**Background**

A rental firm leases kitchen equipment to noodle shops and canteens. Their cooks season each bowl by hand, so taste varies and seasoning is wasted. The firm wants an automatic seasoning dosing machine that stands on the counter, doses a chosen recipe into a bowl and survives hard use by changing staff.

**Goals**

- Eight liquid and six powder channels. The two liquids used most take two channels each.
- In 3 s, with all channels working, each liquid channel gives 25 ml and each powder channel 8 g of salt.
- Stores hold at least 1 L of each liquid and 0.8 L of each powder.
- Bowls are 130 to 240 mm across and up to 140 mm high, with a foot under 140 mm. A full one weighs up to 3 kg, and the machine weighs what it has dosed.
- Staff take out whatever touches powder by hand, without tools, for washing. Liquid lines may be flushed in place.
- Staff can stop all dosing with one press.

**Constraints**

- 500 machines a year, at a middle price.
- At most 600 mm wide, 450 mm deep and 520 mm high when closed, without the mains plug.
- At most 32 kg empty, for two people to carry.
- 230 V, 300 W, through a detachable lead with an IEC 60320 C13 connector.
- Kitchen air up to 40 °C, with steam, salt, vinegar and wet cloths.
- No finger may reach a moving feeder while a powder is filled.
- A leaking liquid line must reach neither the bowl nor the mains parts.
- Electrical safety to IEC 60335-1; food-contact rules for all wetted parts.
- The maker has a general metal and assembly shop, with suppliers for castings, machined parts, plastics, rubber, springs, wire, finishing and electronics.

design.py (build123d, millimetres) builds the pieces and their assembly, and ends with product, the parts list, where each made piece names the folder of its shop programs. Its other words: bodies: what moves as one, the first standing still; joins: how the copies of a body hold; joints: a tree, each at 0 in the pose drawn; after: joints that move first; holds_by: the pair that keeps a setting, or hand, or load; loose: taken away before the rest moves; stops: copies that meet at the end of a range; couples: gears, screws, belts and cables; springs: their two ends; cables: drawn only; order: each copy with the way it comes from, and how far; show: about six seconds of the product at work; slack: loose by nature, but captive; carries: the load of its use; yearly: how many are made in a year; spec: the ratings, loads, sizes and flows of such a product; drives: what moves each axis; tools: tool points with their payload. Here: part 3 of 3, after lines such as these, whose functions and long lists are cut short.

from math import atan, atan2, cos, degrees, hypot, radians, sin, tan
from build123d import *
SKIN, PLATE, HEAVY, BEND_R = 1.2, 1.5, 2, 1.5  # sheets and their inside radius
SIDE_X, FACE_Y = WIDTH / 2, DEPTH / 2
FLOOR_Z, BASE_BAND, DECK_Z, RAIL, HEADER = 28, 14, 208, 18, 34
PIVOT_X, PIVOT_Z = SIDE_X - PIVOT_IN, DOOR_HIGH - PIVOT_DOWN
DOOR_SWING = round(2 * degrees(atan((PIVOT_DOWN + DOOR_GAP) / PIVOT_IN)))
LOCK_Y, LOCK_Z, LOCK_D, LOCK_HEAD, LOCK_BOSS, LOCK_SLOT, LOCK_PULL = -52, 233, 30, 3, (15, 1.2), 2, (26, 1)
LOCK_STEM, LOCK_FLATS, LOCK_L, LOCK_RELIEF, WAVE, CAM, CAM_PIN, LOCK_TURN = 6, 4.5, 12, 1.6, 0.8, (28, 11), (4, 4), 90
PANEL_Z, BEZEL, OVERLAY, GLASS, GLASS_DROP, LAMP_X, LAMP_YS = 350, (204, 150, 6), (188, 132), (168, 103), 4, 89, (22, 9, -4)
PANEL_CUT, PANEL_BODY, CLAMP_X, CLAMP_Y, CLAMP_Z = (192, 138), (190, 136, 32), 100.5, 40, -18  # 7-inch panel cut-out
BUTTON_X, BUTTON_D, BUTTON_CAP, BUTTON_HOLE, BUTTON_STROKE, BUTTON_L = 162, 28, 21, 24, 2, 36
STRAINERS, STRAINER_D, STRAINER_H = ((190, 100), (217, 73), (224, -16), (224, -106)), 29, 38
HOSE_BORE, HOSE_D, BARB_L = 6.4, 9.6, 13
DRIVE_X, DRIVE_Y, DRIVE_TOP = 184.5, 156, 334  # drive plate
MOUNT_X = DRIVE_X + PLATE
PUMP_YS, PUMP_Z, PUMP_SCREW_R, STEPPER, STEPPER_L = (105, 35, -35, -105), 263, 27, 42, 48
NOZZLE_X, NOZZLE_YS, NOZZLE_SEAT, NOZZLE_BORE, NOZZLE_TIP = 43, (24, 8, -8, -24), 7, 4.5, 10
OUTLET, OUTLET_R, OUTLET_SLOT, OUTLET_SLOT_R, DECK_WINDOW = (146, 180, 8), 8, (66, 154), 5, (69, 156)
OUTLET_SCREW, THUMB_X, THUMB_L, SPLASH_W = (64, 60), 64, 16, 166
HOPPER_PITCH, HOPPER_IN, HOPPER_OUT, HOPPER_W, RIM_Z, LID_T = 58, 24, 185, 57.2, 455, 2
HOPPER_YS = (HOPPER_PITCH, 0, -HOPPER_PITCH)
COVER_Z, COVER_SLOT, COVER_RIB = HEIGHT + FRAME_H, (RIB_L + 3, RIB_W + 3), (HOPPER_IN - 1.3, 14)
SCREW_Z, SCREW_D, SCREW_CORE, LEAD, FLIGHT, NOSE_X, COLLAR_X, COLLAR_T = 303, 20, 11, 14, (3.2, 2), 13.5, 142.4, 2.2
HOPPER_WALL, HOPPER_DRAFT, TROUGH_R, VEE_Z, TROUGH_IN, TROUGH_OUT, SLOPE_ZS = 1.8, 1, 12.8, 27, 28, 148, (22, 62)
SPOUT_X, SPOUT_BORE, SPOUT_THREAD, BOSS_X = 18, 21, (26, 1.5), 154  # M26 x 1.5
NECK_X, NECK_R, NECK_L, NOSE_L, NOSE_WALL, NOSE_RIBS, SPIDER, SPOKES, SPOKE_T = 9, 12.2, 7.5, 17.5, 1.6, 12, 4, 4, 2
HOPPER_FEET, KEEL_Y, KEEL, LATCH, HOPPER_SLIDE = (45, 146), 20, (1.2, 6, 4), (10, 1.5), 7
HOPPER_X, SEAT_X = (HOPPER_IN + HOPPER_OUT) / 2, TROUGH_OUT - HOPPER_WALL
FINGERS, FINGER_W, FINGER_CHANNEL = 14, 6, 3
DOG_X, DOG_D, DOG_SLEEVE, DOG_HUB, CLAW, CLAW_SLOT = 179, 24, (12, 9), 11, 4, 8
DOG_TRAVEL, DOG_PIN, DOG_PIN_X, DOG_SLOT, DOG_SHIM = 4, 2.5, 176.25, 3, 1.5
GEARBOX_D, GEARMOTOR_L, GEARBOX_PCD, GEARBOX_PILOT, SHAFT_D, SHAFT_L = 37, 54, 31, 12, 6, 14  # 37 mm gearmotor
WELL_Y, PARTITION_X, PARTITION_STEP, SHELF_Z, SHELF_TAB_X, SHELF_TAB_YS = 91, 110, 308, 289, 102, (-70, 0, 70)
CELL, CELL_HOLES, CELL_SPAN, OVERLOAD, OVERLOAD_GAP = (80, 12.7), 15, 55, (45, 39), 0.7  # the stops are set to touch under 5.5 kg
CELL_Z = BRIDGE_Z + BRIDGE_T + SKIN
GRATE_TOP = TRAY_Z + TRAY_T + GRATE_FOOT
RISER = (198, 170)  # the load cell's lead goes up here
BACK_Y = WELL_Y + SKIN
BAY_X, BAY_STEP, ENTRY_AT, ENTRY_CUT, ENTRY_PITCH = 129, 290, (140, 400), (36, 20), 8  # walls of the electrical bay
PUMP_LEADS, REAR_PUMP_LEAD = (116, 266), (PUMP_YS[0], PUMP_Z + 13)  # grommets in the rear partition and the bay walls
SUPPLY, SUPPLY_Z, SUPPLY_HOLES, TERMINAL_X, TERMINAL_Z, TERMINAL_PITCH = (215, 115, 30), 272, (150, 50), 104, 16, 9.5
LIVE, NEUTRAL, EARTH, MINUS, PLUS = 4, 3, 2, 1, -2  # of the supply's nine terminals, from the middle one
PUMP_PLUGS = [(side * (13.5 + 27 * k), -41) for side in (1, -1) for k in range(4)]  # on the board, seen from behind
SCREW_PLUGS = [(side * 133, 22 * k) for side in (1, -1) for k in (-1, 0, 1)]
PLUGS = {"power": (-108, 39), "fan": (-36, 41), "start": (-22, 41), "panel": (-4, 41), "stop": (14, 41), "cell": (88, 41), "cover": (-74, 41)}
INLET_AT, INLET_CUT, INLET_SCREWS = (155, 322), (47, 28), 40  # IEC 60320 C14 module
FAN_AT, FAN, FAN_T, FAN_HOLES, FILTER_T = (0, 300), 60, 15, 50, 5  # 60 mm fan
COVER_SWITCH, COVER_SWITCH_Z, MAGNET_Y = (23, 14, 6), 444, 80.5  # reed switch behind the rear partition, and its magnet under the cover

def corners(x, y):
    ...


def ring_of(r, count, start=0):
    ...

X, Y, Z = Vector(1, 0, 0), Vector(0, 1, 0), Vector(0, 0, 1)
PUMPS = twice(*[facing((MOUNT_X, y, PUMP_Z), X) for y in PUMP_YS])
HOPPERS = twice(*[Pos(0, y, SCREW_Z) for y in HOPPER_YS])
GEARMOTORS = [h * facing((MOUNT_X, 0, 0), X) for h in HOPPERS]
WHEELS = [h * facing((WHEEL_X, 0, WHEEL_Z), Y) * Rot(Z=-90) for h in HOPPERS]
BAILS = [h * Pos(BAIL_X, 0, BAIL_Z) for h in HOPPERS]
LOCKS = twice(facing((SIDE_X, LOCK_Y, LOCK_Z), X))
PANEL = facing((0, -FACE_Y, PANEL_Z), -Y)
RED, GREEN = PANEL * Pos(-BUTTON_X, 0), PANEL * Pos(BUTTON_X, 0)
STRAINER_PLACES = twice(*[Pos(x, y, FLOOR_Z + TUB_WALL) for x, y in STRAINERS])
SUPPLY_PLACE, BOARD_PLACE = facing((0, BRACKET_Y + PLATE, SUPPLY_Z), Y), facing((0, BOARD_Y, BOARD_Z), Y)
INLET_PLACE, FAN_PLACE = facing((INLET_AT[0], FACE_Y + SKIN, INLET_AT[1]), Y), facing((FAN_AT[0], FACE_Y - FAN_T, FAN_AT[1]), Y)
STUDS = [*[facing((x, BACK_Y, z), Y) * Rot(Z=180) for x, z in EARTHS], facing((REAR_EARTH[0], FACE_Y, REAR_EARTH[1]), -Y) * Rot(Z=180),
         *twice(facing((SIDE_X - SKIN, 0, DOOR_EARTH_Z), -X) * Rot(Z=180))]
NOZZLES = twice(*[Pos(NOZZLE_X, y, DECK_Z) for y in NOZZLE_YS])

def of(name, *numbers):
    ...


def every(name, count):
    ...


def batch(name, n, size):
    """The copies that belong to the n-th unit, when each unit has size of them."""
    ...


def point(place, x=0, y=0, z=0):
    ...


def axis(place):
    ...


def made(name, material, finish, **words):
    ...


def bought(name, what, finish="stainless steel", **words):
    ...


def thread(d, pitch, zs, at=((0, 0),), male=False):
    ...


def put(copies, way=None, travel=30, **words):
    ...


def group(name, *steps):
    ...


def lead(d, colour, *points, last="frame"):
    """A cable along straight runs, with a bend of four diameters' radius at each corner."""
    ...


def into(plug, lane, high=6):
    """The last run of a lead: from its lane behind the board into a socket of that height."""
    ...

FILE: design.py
def through_entry(side, x, column, row, shift=0):
    """From the door's side at x, through a hole of the cable entry, into the electrical bay."""
    y, z = ENTRY_AT[0] + (column - 1.5) * ENTRY_PITCH + shift, ENTRY_AT[1] + (row - 0.5) * ENTRY_PITCH
    return [(side * x, y, z), (side * 160, y, z)]


def pump_lead(side, k):
    """The rear pump's lead goes through the bay wall, the others under the shelf and through the partition."""
    y, z, lane = PUMP_YS[k], REAR_PUMP_LEAD[1], 140 + 6 * k
    x, low = [a + b for a, b in zip(PUMP_LEADS, ring_of(2.2, 3, 90)[k - 1])] if k else (PUMP_LEADS[0] - 4, z)
    way = [(side * x, y, z), *[(side * x, WELL_Y - 14, low)] * bool(k), (side * x, lane, low)]
    return lead(3.5, "black", (side * (MOUNT_X - STEPPER_L - 5), y, z), *way, *into(PUMP_PLUGS[4 + k if side > 0 else 3 - k], lane))


def screw_lead(side, k):
    x, y, plug = MOUNT_X + GEARMOTOR_L - 8, HOPPER_YS[k], SCREW_PLUGS[3 + k if side > 0 else 2 - k]
    outside, inside = through_entry(side, DRIVE_X + 16 + 3.5 * k, k, 0)
    return lead(3.2, "black", (side * x, y, SCREW_Z + 22), (side * x, y, SCREW_Z + 42), (outside[0], y, outside[2]), outside, inside, *into(plug, inside[1]))


def button_wire(side, plug, pin):
    """One of a button's two wires; pin is its place in the plug, from the middle."""
    x, (outside, inside) = side * (BUTTON_X + pin), through_entry(side, DRIVE_X + 12 + pin, 0, 1, pin)
    return lead(1.6, "grey", (x, BUTTON_L - FACE_Y, PANEL_Z), (x, -130, PANEL_Z), (outside[0], -130, outside[2]), outside, inside, *into((plug[0] + pin, plug[1]), inside[1]))


def panel_lead():
    outside, inside = through_entry(1, DRIVE_X + 21.5, 2, 1)
    return lead(4.5, "grey", point(PANEL, 60, -50, -PANEL_BODY[2] - 6), (60, -115, 300), (120, -115, 300), (120, -115, outside[2]), (outside[0], -127, outside[2]), outside, inside, *into(PLUGS["panel"], inside[1]))


def cell_lead():
    """Over the bridge's flange, along under the floor, and up the right bay."""
    (outside, inside), z, over = through_entry(1, DRIVE_X + 18, 3, 0), CELL_Z + CELL[1] / 2, FLOOR_Z - PLATE - 2.7
    return lead(3, "black", ((CELL_SPAN + CELL[0]) / 2, 0, z), (120, 0, z), (120, 35, over), (120, 75, over), (*RISER, 6), (*RISER, 300), (*outside[:2], 360), outside, inside, *into(PLUGS["cell"], inside[1]))


def terminal(k, x):
    """From a terminal of the supply sideways as far as x."""
    return [point(SUPPLY_PLACE, -at, k * TERMINAL_PITCH, TERMINAL_Z) for at in (TERMINAL_X, x)]


def inlet_tab(x, start, lane, top):
    """Onto a tab of the inlet, in a loop from start that lets the rear panel come off."""
    return [(*start, top), (INLET_AT[0] - x, lane, top), (INLET_AT[0] - x, lane, INLET_AT[1]), point(INLET_PLACE, x, 0, -42)]


def supply_wire(colour, k, pin, lane):
    return lead(3.5, colour, *terminal(k, 122), (122, lane, SUPPLY_Z + k * TERMINAL_PITCH), *into((PLUGS["power"][0] + pin, PLUGS["power"][1]), lane, 12))


def lug_at(n, way=0):
    """The barrel of an earth lug, or a point so far out along its wire."""
    return point(STUDS[n], 0, 16 + way, 3)


def door_earth(n, name, side):
    outside, inside = through_entry(side, DRIVE_X + 27, 3, 1)
    return lead(2.6, "green", lug_at(5 - n), lug_at(5 - n, 24), inside, outside, (*outside[:2], 345), (side * 222, 30, 345), lug_at(5 + n, 25), lug_at(5 + n), last=f"{name} leaf")


STEEL, BRUSHED = "stainless steel 304", "brushed stainless steel"
PUMP = "peristaltic pump with 42 stepper motor 24 V 1.2 A 20 W, three rollers, 600 ml/min"
GEARMOTOR, HINGE = "37 mm DC gear motor 24 V 15 W, 56:1, 80 rpm, cross-drilled shaft", "stainless torque hinge 0.6 N m"
TOUCH = "7-inch touch panel 24 V 6 W with RS-485"
STOP, START = "push button 24 mm, red, normally closed, 24 V 3 A", "push button 24 mm, green, normally open, 24 V 3 A"
BLOWER, SIEVE = "fan 60 x 15 with brushless motor, 24 V 2 W", "suction strainer 29 x 38 with barb"
REED = "sealed reed switch 23 x 14 x 6 with magnet, closed within 15 mm, 24 V 0.5 A"
SIDES = ((1, "left", -1), (2, "right", 1))
PUMP_PARTS = ("Pump motor", "Pump base", "Pump cover", "Pump hose", "Pump ports", "Pump rotor")
SCREW_PARTS = ("Gearmotor shaft", "Cross pin", "Screw coupling", "Coupling ring", "Screw shaft", "Powder screw")
LOCK_PARTS = ("Lock", "Wave washer", "Lock cam", "Lock washer", "Lock nut")
EARTH_PARTS = ("Earth stud", "Earth lug", "Earth washer", "Earth nut")
LINES = [(4 * (n - 1) + k + 1, f"Dip tube {letter}-{n}", f"Delivery hose {letter}-{n}") for n in (1, 2) for k, letter in enumerate("ABCD")]
EARS = ("Front partition-1", "Left bay wall-1", "Right bay wall-1", "Front partition-1")
SPOUT_MALE = {"male": True, "d": SPOUT_THREAD[0], "pitch": SPOUT_THREAD[1], "from": [SPOUT_X, 0, 0], "to": [TROUGH_IN - 1, 0, 0]}
NOSE_FEMALE = {**SPOUT_MALE, "male": False, "from": [0, 0, NOSE_L], "to": [0, 0, SPOUT_X - NECK_X]}


def drive_steps(n, name, side):
    """A drive plate takes its gearmotors on the bench, and goes in over the rail onto the shelf's tabs. Each pump goes in by itself."""
    out, pumps, motors = X * side, range(4 * n - 3, 4 * n + 1), range(3 * n - 2, 3 * n + 1)
    return [
        group(f"{name} drives", put(f"Drive plate-{n}"), put(batch("Deck nut", n, 2), Z, 10), put(batch("Pump nut", n, 8), -out, 10),
              *[put([f"Gearmotor-{k}", f"Gearmotor shaft-{k}"], out) for k in motors], put(batch("Gearmotor screw", n, 9), -out, 12),
              *[put(of(part, *motors), -out) for part in ("Spring shim", "Coupling spring", "Motor coupling")], put(of("Cross pin", *motors), Z, 20)),
        put(f"@{name} drives", path=[list(out * 8), [0, 0, 22], list(out * 130)]),
        put(batch("Ear screw", n, 2), out, 10), put(batch("Deck screw", n, 2), path=[[0, 0, -30], list(out * 70)]),
        *[put([f"{part}-{k}" for part in PUMP_PARTS], out, 120) for k in pumps], put(batch("Pump screw", n, 8), out, 60)]


def hopper_steps(k):
    """All but the screw's bearing and its seal come out again by hand."""
    out = X * (1 if k > 3 else -1)
    return [
        group(f"hopper {k}", put(f"Hopper-{k}"),
              group(f"bearing {k}", put(f"Screw bearing-{k}"), put(f"Screw seal-{k}", -out, 10)), put(f"@bearing {k}", -out, 145),
              group(f"screw {k}", put(f"Screw shaft-{k}"), put(f"Powder screw-{k}", -out, 150), put(f"Coupling ring-{k}", out, 15)), put(f"@screw {k}", -out, 165),
              put(f"Screw coupling-{k}", out, 15), put(f"Nose bearing-{k}", -out, 25), put(f"Spout cap-{k}", -out, 12),
              group(f"guard {k}", put(f"Agitator-{k}"), put(f"Agitator hanger-{2 * k - 1}", Z.cross(out)), put(f"Agitator hanger-{2 * k}", out.cross(Z)), put(f"Hopper guard-{k}", Z)),
              put(f"@guard {k}", Z, 160),
              put(f"Hopper bail-{k}", Z)),
        put(f"@hopper {k}", path=[[0, 0, LATCH[1] + 0.1], list(out * -HOPPER_SLIDE), [0, 0, 190]])]


def container_steps(n, name, side):
    steps = []
    for k, held in enumerate(((1, 2), (3,), (4,)), 1):
        sieves = [put([f"Strainer-{4 * n - 4 + s}", f"Strainer mesh-{4 * n - 4 + s}"], Z, 180) for s in held]
        steps += [group(f"{name} container {k}", put(f"Container-{3 * n - 3 + k}"), *sieves), put(f"@{name} container {k}", X * side, 120)]
    return steps

def door_steps(n, name, side):
    """What goes on from inside is brought in through the top."""
    out, hinges, up_and_out = X * side, ((2 * n - 1, Y * -side), (2 * n, Y * side)), [list(X * side * -130), [0, 0, 150]]
    return [
        *[step for k, inward in hinges for step in (put([f"Hinge mount-{k}", f"Hinge leaf-{k}"], out), put(batch("Pivot screw", k, 2), path=[list(inward * 40), list(out * 30)]))],
        group(f"{name} door leaf", put(f"Door-{n}"), put(batch("Hinge stud", n, 4) + [f"Cam stop-{n}"], -out), *[put(f"{part}-{6 + n}", -out) for part in EARTH_PARTS]), put(f"@{name} door leaf", out),
        *[put(batch("Hinge nut", k, 2), path=[list(out * -14), list(inward * 100), *up_and_out]) for k, inward in hinges],
        put(f"Lock-{n}", out, 15),
        *[put(f"{part}-{n}", path=[list(out * -11.5), list(Y * side * (-HOPPER_PITCH / 2 - LOCK_Y)), [0, 0, 140], *up_and_out]) for part in LOCK_PARTS[1:]]]


def dosing(pump_turns, screw_turns):
    return {**{f"pump {k}": 360 * pump_turns for k in range(1, 9)}, **{f"screw {k}": 360 * screw_turns for k in range(1, 7)}}


product = {
    "name": "Automatic seasoning dosing machine",
    "yearly": 500,
    "pieces": {
        **{key: value for name in ("Base pan", "Floor collar", "Post", "Post angle", "Foot plate", "Recess wall", "Deck", "Bund half", "Nut collar", "Front panel", "Back wall", "Top",
                                   "Front partition", "Rear partition", "Left bay wall", "Right bay wall", "Hopper shelf", "Rear panel",
                                   "Door", "Lock cam", "Drive plate", "Supply bracket", "Hopper guard", "Scale bridge", "Cell spacer", "Tray carrier") for key, value in made(name, STEEL, BRUSHED).items()},
        **made("Funnel half", STEEL, "polished stainless steel"),
        **made("Splash plate", STEEL, "polished stainless steel"),
        **made("Agitator hanger", STEEL, "stainless steel"),
        **made("Hopper bail", "stainless spring steel 301", "stainless steel", flexible=True),
        **made("Coupling spring", STEEL, "stainless steel"),
        **made("Screw shaft", "stainless steel 316", "stainless steel"),
        **made("Tray", STEEL, "polished stainless steel"),
        **made("Grate", STEEL, "polished stainless steel"),
        **made("Nozzle", "stainless steel 316", "stainless steel"),
        **made("Foot", "rubber EPDM", "black rubber"),
        **made("Lock", "brass C360", "brass", threads=thread(4, 0.7, (-5.5, -LOCK_L), male=True)),
        **made("Container", "PP", "clear"),
        **made("Outlet plate", "acetal (POM)", "white plastic"),
        **made("Hopper", "PP", "white plastic", threads=[SPOUT_MALE]),
        **made("Hopper lid", "PP", "white plastic"),
        **made("Powder screw", "acetal (POM)", "white plastic"),
        **made("Screw bearing", "PTFE", "white plastic"),
        **made("Nose bearing", "acetal (POM)", "white plastic", threads=[NOSE_FEMALE]),
        **made("Screw coupling", "acetal (POM)", "black plastic"),
        **made("Motor coupling", "aluminium 6061-T6", "aluminium"),
        **made("Agitator", "acetal (POM)", "white plastic"),
        **made("Spout cap", "silicone", "white rubber"),
        **made("Hopper frame", "ABS", "white plastic"),
        **made("Hopper cover", "copolyester", "clear"),
        **made("Cover grip", "ABS", "#ecd23a plastic"),
        **made("Controller board", "FR4", "green plastic"),
        **bought("Pump motor", PUMP, "black paint", grams=340),
        **bought("Pump base", PUMP, "dark grey plastic", material="PA6", grams=24),
        **bought("Pump cover", PUMP, "clear", material="PC", grams=14),
        **bought("Pump hose", PUMP, "#e6d9a8 rubber", material="TPE", tube=HOSE_D, grams=5),
        **bought("Pump ports", PUMP, "white plastic", material="PP", grams=5),
        **bought("Pump rotor", PUMP, "white plastic", material="acetal (POM)", grams=25),
        **bought("Gearmotor", GEARMOTOR, "zinc steel", grams=210, threads=thread(3, 0.5, (0, 6), ring_of(GEARBOX_PCD / 2, 6, 30))),
        **bought("Gearmotor shaft", GEARMOTOR, "steel", grams=6),
        **bought("Strainer", SIEVE, "white plastic", material="PP", grams=7),
        **bought("Strainer mesh", SIEVE, "grey plastic", material=STEEL, grams=2),
        **{key: value for name in ("Dip tube", "Delivery hose") for letter in "ABCD"
           for key, value in bought(f"{name} {letter}", f"food-grade silicone hose 6.4 x 9.6, cut for {name.lower()} {letter}", "#e4e8ea rubber", material="silicone", tube=HOSE_D).items()},
        **bought("Hose grommet", "grommet 10 x 14", "white rubber", material="silicone"),
        **bought("Lead grommet", "grommet 4 x 14", "black rubber", material="rubber EPDM"),
        **bought("Bay grommet", "grommet 4 x 14 for 1.2 sheet", "black rubber", material="rubber EPDM"),
        **bought("Partition grommet", "grommet 10 x 14 for 1.2 sheet", "black rubber", material="rubber EPDM"),
        **bought("Cable entry", "split membrane cable entry 36 x 20 for eight leads", "black rubber", material="rubber EPDM"),
        **bought("Hinge mount", HINGE, material=STEEL),
        **bought("Hinge leaf", HINGE, material=STEEL),
        **bought("Load cell", "single-point load cell 5 kg, 80 x 12.7 x 12.7, sealed", "aluminium", material="aluminium 6061-T6", grams=30,
                 threads=thread(4, 0.7, (0, CELL[1]), [(CELL_SPAN + s * CELL_HOLES / 2, 0) for s in (1, -1)])),
        **bought("Touch panel", TOUCH, "#c3ced1 plastic", grams=520),
        **bought("Panel overlay", TOUCH, "#8796a3 plastic", grams=5),
        **bought("Display", TOUCH, "black plastic", material="glass", grams=90),
        **bought("Panel clamp", "panel mounting clamp M4", "zinc steel", grams=6, threads=thread(4, 0.7, (-4, 4))),
        **bought("Stop button", STOP, "#d4145a plastic", grams=12, threads=thread(BUTTON_HOLE, 1.5, (0, -22), male=True)),
        **bought("Stop cap", STOP, "#d4145a plastic", grams=3),
        **bought("Start button", START, "#12c455 plastic", grams=12, threads=thread(BUTTON_HOLE, 1.5, (0, -22), male=True)),
        **bought("Start cap", START, "#12c455 plastic", grams=3),
        **bought("Button nut", "panel nut M24 x 1.5", "black plastic", material="PA6", threads=thread(BUTTON_HOLE, 1.5, (0, 5))),
        **bought("Power supply", "enclosed power supply 230 V to 24 V 14.6 A 350 W, with terminal cover", "aluminium", grams=760, threads=thread(4, 0.7, (0, 6), corners(SUPPLY_HOLES[0] / 2, SUPPLY_HOLES[1] / 2))),
        **bought("Mains inlet", "IEC C14 mains inlet 250 V 6 A with T4A fuse, two-pole switch and filter", "black plastic", grams=60),
        **bought("Cover switch", REED, "white plastic", grams=4),
        **bought("Cover magnet", REED, "white plastic", grams=5),
        **bought("Fan", BLOWER, "black plastic", grams=25),
        **bought("Fan rotor", BLOWER, "black plastic", grams=15),
        **bought("Fan filter", "fan guard 60 with filter mat", "black plastic", material="PA6"),
        **bought("Earth stud", "earthing weld stud M4 x 8 with wide flange", material=STEEL, threads=thread(4, 0.7, (1, 8), male=True)),
        **bought("Hinge stud", "weld stud M4 x 8", material=STEEL, threads=thread(4, 0.7, (1, 8), male=True)),
        **bought("Hinge nut", "serrated flange nut DIN 6923 M4", material=STEEL, threads=thread(4, 0.7, (0, 4.6))),
        **bought("Cam stop", "weld pin 4 x 4", material=STEEL),
        **bought("Earth lug", "ring terminal M4", "tin", material="copper"),
        **bought("Gland", "GLAND M12", "grey plastic"),
        **bought("Gland nut", "gland lock nut M12 x 1.5", "grey plastic", material="PA6", threads=thread(12, 1.5, (0, 4))),
        **bought("Thumb screw", "knurled thumb screw DIN 464 M4 x 16", material=STEEL, threads=thread(4, 0.7, (0, -THUMB_L), male=True)),
        **bought("Grate foot", "round-head rivet DIN 660 3 x 4", "polished stainless steel", material=STEEL),
        **bought("Spring shim", "acetal thrust washer 12.2 x 18 x 1.5", "white plastic", material="acetal (POM)"),  # turns with the spring, and slides on the drive plate
        **bought("Wire saddle", "snap-in wire saddle 18 x 24", "white plastic", material="PA6"),
        **{key: value for name in ("Nozzle tie", "Pump tie") for key, value in bought(name, "cable tie 2.5 x 100", "white plastic", material="PA6").items()},
        **bought("Screw seal", "food-grade rotary lip seal 8 x 14 x 4", "#3a6fc4 rubber", material="rubber FKM"),
        **bought("Coupling ring", "ORING 5.5x1.5", "red rubber", material="silicone"),
        **{key: value for what, names in {
            "CLINCH M4": ("Rear nut", "Deck nut", "Ear nut", "Outlet nut", "Overload nut", "Bracket nut"), "CLINCH M3": ("Pump nut", "Pivot nut"),
            "STUD M4x18": ("Carrier stud",), "STANDOFF M3x8": ("Standoff",),
        }.items() for name in names for key, value in bought(name, what, "hardened stainless steel", material="stainless steel 420").items()},
        **{key: value for what, names in {
            "ISO7380 M4x6": ("Deck screw", "Ear screw", "Supply screw", "Bracket screw", "Rear screw"), "ISO10642 M4x12": ("Cell screw", "Outlet screw"),
            "ISO7380 M3x6": ("Gearmotor screw", "Board screw", "Pivot screw"), "ISO7380 M3x10": ("Inlet screw",), "ISO7380 M3x12": ("Pump screw",), "ISO7380 M3x25": ("Fan screw",),
            "TAPPING 2.9x9.5": ("Grip screw",), "ISO4762 M4x25": ("Clamp screw",),
            "ISO2338 2.5x12": ("Cross pin",), "ISO4026 M4x16": ("Overload screw",),
            "ISO4032 M3": ("Fan nut",), "ISO10511 M3": ("Inlet nut",), "ISO4032 M4": ("Earth nut",), "ISO4035 M4": ("Jam nut", "Carrier nut"), "ISO10511 M4": ("Lock nut",),
            "ISO7089 M4": ("Lock washer",), "DIN137 M4": ("Earth washer",), "DIN137 M6": ("Wave washer",),
        }.items() for name in names for key, value in bought(name, what).items()},
    },
    "bodies": {
        "frame": ["Base pan-1"],
        **{f"pump rotor {k}": [f"Pump rotor-{k}"] for k in range(1, 9)},
        **{f"powder screw {k}": [f"{part}-{k}" for part in SCREW_PARTS] for k in range(1, 7)},
        **{f"claws {k}": [f"Motor coupling-{k}"] for k in range(1, 7)},
        **{f"agitator wheel {k}": [f"Agitator-{k}"] for k in range(1, 7)},
        **{f"handle {k}": [f"Hopper bail-{k}"] for k in range(1, 7)},
        **{f"white lid {k}": [f"Hopper lid-{k}"] for k in range(1, 7)},
        "clear cover": ["Hopper cover-1", "Cover grip-1", "Grip screw-1", "Cover magnet-1"],
        **{f"{name} leaf": [f"Door-{n}", f"Cam stop-{n}", *batch("Hinge leaf", n, 2), *[copy for part in ("Hinge stud", "Hinge nut") for copy in batch(part, n, 4)],
                            *[f"{part}-{6 + n}" for part in EARTH_PARTS]] for n, name, _ in SIDES},
        **{f"{name} latch": [f"{part}-{n}" for part in LOCK_PARTS] for n, name, _ in SIDES},
        "stop cap": ["Stop cap-1"], "start cap": ["Start cap-1"], "fan rotor": ["Fan rotor-1"],
    },
    "joins": [
        # TIG stitches and spot welds, ground and brushed where they show; the seams round the recess's floor, the bund, the nut collars, the deck's slots and the electrical bay run through, and are tight
        *[[a, b, "weld"] for a, others in {
            "Base pan-1": ["Scale bridge-1", "Floor collar-1", "Back wall-1", *every("Recess wall", 2), *every("Post angle", 4)],
            "Scale bridge-1": every("Recess wall", 2),
            "Deck-1": [*every("Recess wall", 2), *every("Bund half", 2), *every("Nut collar", 4), "Front panel-1", "Front partition-1", "Rear partition-1", "Left bay wall-1", "Right bay wall-1", *every("Post angle", 4)],
            "Rear partition-1": ["Left bay wall-1", "Right bay wall-1"],
            "Hopper shelf-1": ["Front partition-1", "Rear partition-1"],
            "Front panel-1": [*of("Post angle", 3, 4), *every("Recess wall", 2)],
            "Back wall-1": [*of("Post angle", 1, 2), *every("Recess wall", 2)],
            "Top-1": [*every("Post", 4), "Front panel-1", "Front partition-1", "Rear partition-1", "Left bay wall-1", "Right bay wall-1"],
            **{f"Post-{k}": [f"Post angle-{k}", f"Foot plate-{k}"] for k in range(1, 5)},
            "Bund half-1": ["Bund half-2"],
            "Funnel half-1": ["Funnel half-2"],
            "Splash plate-1": every("Funnel half", 2),
            **{f"Hopper guard-{k}": batch("Agitator hanger", k, 2) for k in range(1, 7)},
            "Grate-1": every("Grate foot", 4),
        }.items() for b in others],
        # Stud welds
        *[[f"Earth stud-{k}", sheet, "weld"] for k, sheet in enumerate(["Rear partition-1"] * 5 + ["Rear panel-1", "Door-1", "Door-2"], 1)],
        *[[stud, f"Door-{n}", "weld"] for n in (1, 2) for stud in batch("Hinge stud", n, 4) + [f"Cam stop-{n}"]],
        *[[f"{name}-{k}", sheet, "press"] for name, sheets in {
            "Rear nut": ["Deck-1"] * 3 + ["Top-1"] * 3, "Pivot nut": of("Post angle", 3, 3, 2, 2, 1, 1, 4, 4), "Deck nut": of("Drive plate", 1, 1, 2, 2),
            "Pump nut": ["Drive plate-1"] * 8 + ["Drive plate-2"] * 8, "Bracket nut": ["Supply bracket-1"] * 2, "Outlet nut": ["Deck-1"] * 4,
            "Ear nut": EARS, "Overload nut": ["Scale bridge-1"] * 4,
            "Standoff": ["Rear partition-1"] * 8, "Carrier stud": ["Tray carrier-1"] * 2, "Nozzle": ["Outlet plate-1"] * 8,
            "Foot": every("Foot plate", 4), "Cross pin": every("Gearmotor shaft", 6), "Screw bearing": every("Hopper", 6), "Screw seal": every("Screw bearing", 6),
            "Coupling ring": every("Screw coupling", 6), "Spout cap": every("Nose bearing", 6),
        }.items() for k, sheet in enumerate(sheets, 1)],
        *[[f"Powder screw-{k}", f"Screw shaft-{k}", "overmould"] for k in range(1, 7)],
        *[[tube, f"{end}-{k}", "press"] for k, dip, delivery in LINES for tube, end in ((dip, "Pump ports"), (dip, "Strainer"), (delivery, "Pump ports"), (delivery, "Nozzle"))],
        *[[f"{tie}-{k}", delivery, "tie"] for k, _, delivery in LINES for tie in ("Nozzle tie", "Pump tie")],
        *[[f"Wire saddle-{k}", sheet, "snap"] for k, sheet in enumerate([*EARS, "Hopper shelf-1", "Hopper shelf-1"], 1)],
        *[[f"{part}-{n}", sheet, "snap"] for n in (1, 2) for part, sheet in (("Cable entry", EARS[n]), ("Bay grommet", EARS[n]), ("Partition grommet", "Rear partition-1"))],
        *[[grommet_copy, "Deck-1", "snap"] for grommet_copy in every("Hose grommet", 8) + ["Lead grommet-1"]],
        ["Display-1", "Touch panel-1", "glue"], ["Panel overlay-1", "Touch panel-1", "glue"],
        ["Cover switch-1", "Rear partition-1", "glue"], ["Cover magnet-1", "Hopper cover-1", "glue"],
        ["Hopper frame-1", "Top-1", "glue"],  # food-grade silicone, which also seals
        *[[f"Container-{k}", "Base pan-1", "rests"] for k in range(1, 7)],
        *[[f"Hopper-{k}", "Hopper shelf-1", "rests"] for k in range(1, 7)],
        *[[f"Hopper guard-{k}", f"Hopper-{k}", "rests"] for k in range(1, 7)],
        *[[foot_copy, "Tray-1", "rests"] for foot_copy in every("Grate foot", 4)],
        ["Tray-1", "Tray carrier-1", "rests"],
    ],
    "joints": [
        *[{"name": f"pump {k}", "type": "hinge", "on": "frame", "moves": f"pump rotor {k}", "at": point(p), "axis": axis(p)} for k, p in enumerate(PUMPS, 1)],
        *[{"name": f"screw {k}", "type": "hinge", "on": "frame", "moves": f"powder screw {k}", "at": point(p), "axis": axis(p)} for k, p in enumerate(GEARMOTORS, 1)],
        *[{"name": f"dog {k}", "type": "slide", "on": f"powder screw {k}", "moves": f"claws {k}", "at": point(p), "axis": axis(p), "range": [0, DOG_TRAVEL]} for k, p in enumerate(GEARMOTORS, 1)],
        *[{"name": f"agitator {k}", "type": "hinge", "on": "frame", "moves": f"agitator wheel {k}", "at": point(p), "axis": axis(p)} for k, p in enumerate(WHEELS, 1)],
        *[{"name": f"bail {k}", "type": "hinge", "on": "frame", "moves": f"handle {k}", "at": point(p), "axis": [0, 1, 0], "slack": True} for k, p in enumerate(BAILS, 1)],
        {"name": "cover", "type": "slide", "on": "frame", "moves": "clear cover", "at": [0, 0, COVER_Z], "axis": [0, 0, 1], "range": [0, 2 * COVER_RIB[1]], "loose": True},
        *[{"name": f"lid {k}", "type": "slide", "on": "frame", "moves": f"white lid {k}", "at": point(h, HOPPER_X, 0, RIM_Z - SCREW_Z), "axis": [0, 0, 1], "range": [0, 10], "loose": True,
           "after": {"cover": 2 * COVER_RIB[1]}} for k, h in enumerate(HOPPERS, 1)],
        # A door has two torque hinges, of which one is named
        *[{"name": f"{name} door", "type": "hinge", "on": "frame", "moves": f"{name} leaf", "at": [side * PIVOT_X, 0, PIVOT_Z], "axis": [0, -side, 0], "range": [0, DOOR_SWING],
           "after": {f"{name} lock": LOCK_TURN}, "holds_by": [f"Hinge leaf-{2 * n}", f"Hinge mount-{2 * n}"]} for n, name, side in SIDES],
        *[{"name": f"{name} lock", "type": "hinge", "on": f"{name} leaf", "moves": f"{name} latch", "at": point(LOCKS[n - 1]), "axis": [side, 0, 0], "range": [0, LOCK_TURN],
           "holds_by": [f"Wave washer-{n}", f"Door-{n}"]} for n, name, side in SIDES],
        *[{"name": name, "type": "slide", "on": "frame", "moves": f"{name} cap", "at": point(p), "axis": [0, 1, 0], "range": [0, BUTTON_STROKE]} for name, p in (("stop", RED), ("start", GREEN))],
        {"name": "fan", "type": "hinge", "on": "frame", "moves": "fan rotor", "at": point(FAN_PLACE), "axis": [0, 1, 0]},
    ],
    "stops": [
        *[{"joint": f"{name} door", "at": 0, "between": [f"Lock-{n}", "Deck-1"]} for n, name, _ in SIDES],
        *[{"joint": f"{name} door", "at": DOOR_SWING, "between": [f"Door-{n}", "Top-1"]} for n, name, _ in SIDES],
        *[{"joint": f"{name} lock", "at": at, "between": [f"Lock cam-{n}", f"Cam stop-{n}"]} for n, name, _ in SIDES for at in (0, LOCK_TURN)],
        *[{"joint": f"dog {k}", "at": at, "between": [f"Motor coupling-{k}", f"Cross pin-{k}"]} for k in range(1, 7) for at in (0, DOG_TRAVEL)],
    ],
    "springs": [{"copy": f"Coupling spring-{k}", "from": ["frame", point(h, DRIVE_X - DOG_SHIM)], "to": [f"claws {k}", point(h, DOG_X - DOG_SLEEVE[1])]} for k, h in enumerate(HOPPERS, 1)],
    "couples": [{"follows": f"agitator {k}", "drive": f"screw {k}", "ratio": 1 / FINGERS, "between": [f"Agitator-{k}", f"Powder screw-{k}"]} for k in range(1, 7)],
    # The motors are named by their electric input; the ratings here are at the shaft
    "drives": [
        *[{"joint": f"pump {k}", "by": [f"Pump motor-{k}", f"Pump rotor-{k}"], "rated": 0.3, "peak": 0.45, "speed": 2100} for k in range(1, 9)],
        *[{"joint": f"screw {k}", "by": [f"Gearmotor-{k}", f"Gearmotor shaft-{k}"], "rated": 1, "peak": 2, "speed": 480} for k in range(1, 7)],
        {"joint": "fan", "by": ["Fan-1", "Fan rotor-1"], "rated": 0.002, "peak": 0.004, "speed": 24000},
    ],
    "tools": [{"on": "Grate-1", "at": [0, 0, GRATE_TOP], "payload_kg": 3}],
    "carries": [{"on": ["Grate-1"], "newtons": 30}, {"on": ["Hopper shelf-1"], "newtons": 90}, {"on": every("Container", 6), "newtons": 90}],
    # Rails
    #   230 V, 2 A: inlet (fuse, switch, filter) to the supply, by the brown and blue wires; earth to stud 1, and from studs 2 to 5 to the supply, the rear panel and each door.
    #   24 V, 14.6 A: supply to the board's J1, by the red and black wires; through F2 (resettable, 0.75 A) to the panel (0.25 A), the fan (0.08 A) and the 5 V converter.
    #   24 V for the motors, 10.5 A with all running: through F1 and relay K1. Start pulls in K2, which holds itself and charges the rail through 15 ohms; then U1 closes K1.
    #     Stop, or the cover's switch in series with it, drops K2 until the next start: that opens K1, shuts all 14 drivers off through the gates U5 and U6, and is read by U1. A shorted rail trips F2, which drops K2 too.
    #   5 V, 0.1 A: U2 to the controller U1, the bridge converter U3, the RS-485 driver U4 and the gates.
    # Loads
    #   Pumps 1 to 8, 1.2 A a phase: drivers A1 to A8 (2.2 A), sockets J11 to J18, four-core leads of 0.34 mm2.
    #   Gearmotors 1 to 6, 0.6 A, limited to 1.4 A at a jam: bridges U11 to U16 (3.6 A), sockets J21 to J26, two-core leads of 0.5 mm2.
    #   Stop button J2, start button J3, touch panel J4 (24 V and RS-485), load cell J5 (shielded), fan J6, cover switch J7. There are no brakes or encoders.
    "cables": [
        *[pump_lead(side, k) for side in (-1, 1) for k in range(4)],
        *[screw_lead(side, k) for side in (-1, 1) for k in range(3)],
        *[button_wire(side, PLUGS[name], pin) for side, name in ((-1, "stop"), (1, "start")) for pin in (-1.25, 1.25)],
        panel_lead(), cell_lead(),
        lead(2, "grey", (COVER_SWITCH[0] / 2, BACK_Y + 3, COVER_SWITCH_Z), (-PLUGS["cover"][0], BACK_Y + 3, COVER_SWITCH_Z), (-PLUGS["cover"][0], 118, COVER_SWITCH_Z), *into(PLUGS["cover"], 118)),
        lead(2.5, "black", point(FAN_PLACE, -20, FAN / 2, 7), point(FAN_PLACE, -20, FAN / 2 + 30, 7), *into(PLUGS["fan"], 168)),
        supply_wire("black", MINUS, -3.8, 145), supply_wire("red", PLUS, 3.8, 152),
        lead(2.6, "brown", *terminal(LIVE, 118), *inlet_tab(12, (118, 125), 125, 345)),
        lead(2.6, "blue", *terminal(NEUTRAL, 124), *inlet_tab(0, (124, 130), 130, 350)),
        lead(2.6, "green", lug_at(0), lug_at(0, 24), (172, 117, 305), *inlet_tab(-12, (172, 117), 138, 360)),
        lead(2.6, "green", *terminal(EARTH, 121), (121, 101, 322), lug_at(1, 27), lug_at(1)),
        lead(2.6, "green", lug_at(2), lug_at(2, 30), (150, 135, 379), (115, 165, 295), lug_at(5, 50), lug_at(5)),
        *[door_earth(*side) for side in SIDES],
    ],
    "order": [
        put("Base pan-1"), put("Floor collar-1", Z), put(every("Recess wall", 2), Z),
        group("bridge", put("Scale bridge-1"), put(every("Overload nut", 4), Z)), put("@bridge", -Z),
        group("deck", put("Deck-1"), put(every("Outlet nut", 4), Z), put(every("Nut collar", 4), Z), put(of("Rear nut", 1, 2, 3), -Y), put("Bund half-1", Z), put("Bund half-2", Z)), put("@deck", Z),
        group("well", put("Hopper shelf-1"),
              group("front partition", put("Front partition-1"), put("Ear nut-1", X), put("Ear nut-4", -X)), put("@front partition", -Y),
              group("rear partition", put("Rear partition-1"), put(every("Standoff", 8), -Y, 12), put(every("Earth stud", 5), Y)), put("@rear partition", Y),
              *[step for n, name, side in SIDES for step in (group(f"{name} bay wall", put(EARS[n]), put(f"Ear nut-{n + 1}", X * -side)), put(f"@{name} bay wall", Y))]),
        put("@well", Z),
        *[step for n, k, way in ((3, 1, -Y), (2, 2, Y), (1, 3, Y), (4, 4, -Y))
          for step in (group(f"post {n}", put(f"Post angle-{n}"), put(batch("Pivot nut", k, 2), way), put(f"Post-{n}", way), put(f"Foot plate-{n}", -Z)), put(f"@post {n}", way, 40))],
        put("Front panel-1", -Y), put("Back wall-1", Y),
        group("top", put("Top-1"), put(of("Rear nut", 4, 5, 6), -Y)), put("@top", Z, 40),
        put(every("Foot", 4), -Z, 20),
        put(every("Overload screw", 4), -Z, 20), put(every("Jam nut", 4), Z),
        group("scale", put("Tray carrier-1"), put(every("Carrier stud", 2), Z), put("Cell spacer-2", -Z), put("Load cell-1", -Z), put(every("Carrier nut", 2), -Z)),
        put("Cell spacer-1", Z), put("@scale", Z, 40), put(every("Cell screw", 2), -Z, 15),
        put("Gland-1", path=[[0, 0, 30], [0, -60, 0], [80, 0, 0]]), put("Gland nut-1", -Z, 12), put(every("Hose grommet", 8) + ["Lead grommet-1"], Z, 10),
        put(["Touch panel-1", "Panel overlay-1", "Display-1"], -Y, 50),
        *[step for n, _, side in SIDES for step in (put(batch("Panel clamp", 3 - n, 2), path=[[8 * side, 0, 0], [0, 40, 0], [160 * side, 0, 0]]),
                                                    put(batch("Clamp screw", 3 - n, 2), path=[[0, 40, 0], [160 * side, 0, 0]]))],
        put(["Stop button-1", "Stop cap-1"], -Y, 45), put(["Start button-1", "Start cap-1"], -Y, 45), put(every("Button nut", 2), Y, 40),
        put(of("Wire saddle", 1, 2), -X, 10), put(of("Wire saddle", 3, 4), X, 10), put(of("Wire saddle", 5, 6), -Z, 10),
        *[put([f"Cable entry-{n}", f"Bay grommet-{n}"], X * side, 10) for n, _, side in SIDES], put(every("Partition grommet", 2), Y, 10),
        group("supply", put("Supply bracket-1"), put(every("Bracket nut", 2), Z), put("Power supply-1", Y), put(every("Supply screw", 4), -Y, 10)),
        put("@supply", path=[[0, 30, 0], [0, 0, 25], [0, 80, 0]]), put(every("Bracket screw", 2), -Z, 10),
        put("Cover switch-1", path=[[0, 30, 0], [0, 0, -30], [0, 120, 0]]), put("Controller board-1", Y, 110), put(every("Board screw", 8), Y, 10), *[put(every(part, 5), Y, 12) for part in EARTH_PARTS[1:]],
        *[step for side in SIDES for step in drive_steps(*side)],
        group("outlet", put("Outlet plate-1"), put(every("Nozzle", 8), Z)), put("@outlet", -Z, 40), put(every("Outlet screw", 2), -Z, 15),
        put([delivery for _, _, delivery in LINES], in_place="threaded"), put(every("Nozzle tie", 8) + every("Pump tie", 8), in_place="tied"),
        group("funnel", put("Funnel half-1"), put("Funnel half-2", X), put("Splash plate-1", -Z)), put("@funnel", -Z, 110), put(every("Thumb screw", 2), -Z, 20),
        *[step for side in SIDES for step in door_steps(*side)],
        put("Hopper frame-1", Z),
        *[step for k in range(1, 7) for step in hopper_steps(k)],
        *[step for side in SIDES for step in container_steps(*side)],
        put([dip for _, dip, _ in LINES], in_place="threaded"),
        group("rear", put("Rear panel-1"), *[put(f"{part}-6", -Y) for part in EARTH_PARTS], put("Mains inlet-1", Y, 50), put(every("Inlet screw", 2), Y), put(every("Inlet nut", 2), -Y),
              put(["Fan-1", "Fan rotor-1"], -Y), put("Fan filter-1", Y), put(every("Fan screw", 4), Y), put(every("Fan nut", 4), -Y)),
        # The fan's nuts are set with thread locker
        put("@rear", Y, 60), put(every("Rear screw", 6), Y, 12),
        put("Tray-1", path=[[0, 0, 20], [0, -320, 0]]),
        group("grate", put("Grate-1"), put(every("Grate foot", 4), Z)), put("@grate", path=[[0, 0, 20], [0, -320, 0]]),
        put(every("Hopper lid", 6), Z),
        group("cover", put("Hopper cover-1"), put("Cover magnet-1", -Z), put("Cover grip-1", -Z), put("Grip screw-1", Z)), put("@cover", Z),
    ],
    "show": [
        {"move": {"left lock": LOCK_TURN}, "seconds": 0.4},
        {"move": {"left door": 105}, "seconds": 0.8},
        {"move": {"start": BUTTON_STROKE}, "seconds": 0.2},
        {"move": {"start": 0}, "seconds": 0.2},
        {"move": {**dosing(10, 4), "fan": 7200}, "seconds": 3, "steady": True},
        {"move": dosing(9, 4), "seconds": 0.4},  # the pumps draw the drips back
        {"move": {"left door": 0}, "seconds": 0.8},
        {"move": {"left lock": 0}, "seconds": 0.4},
    ],
    "spec": {
        "grams": 27000,
        "volts": 230, "watts": 300,
        "flows": [{"of": "sauce", "bar": 1, "in": point(STRAINER_PLACES[k], z=STRAINER_H - 8), "out": point(NOZZLES[k], z=2 - OUTLET[2] - NOZZLE_TIP), "bore": 4} for k in range(8)],
    },
}
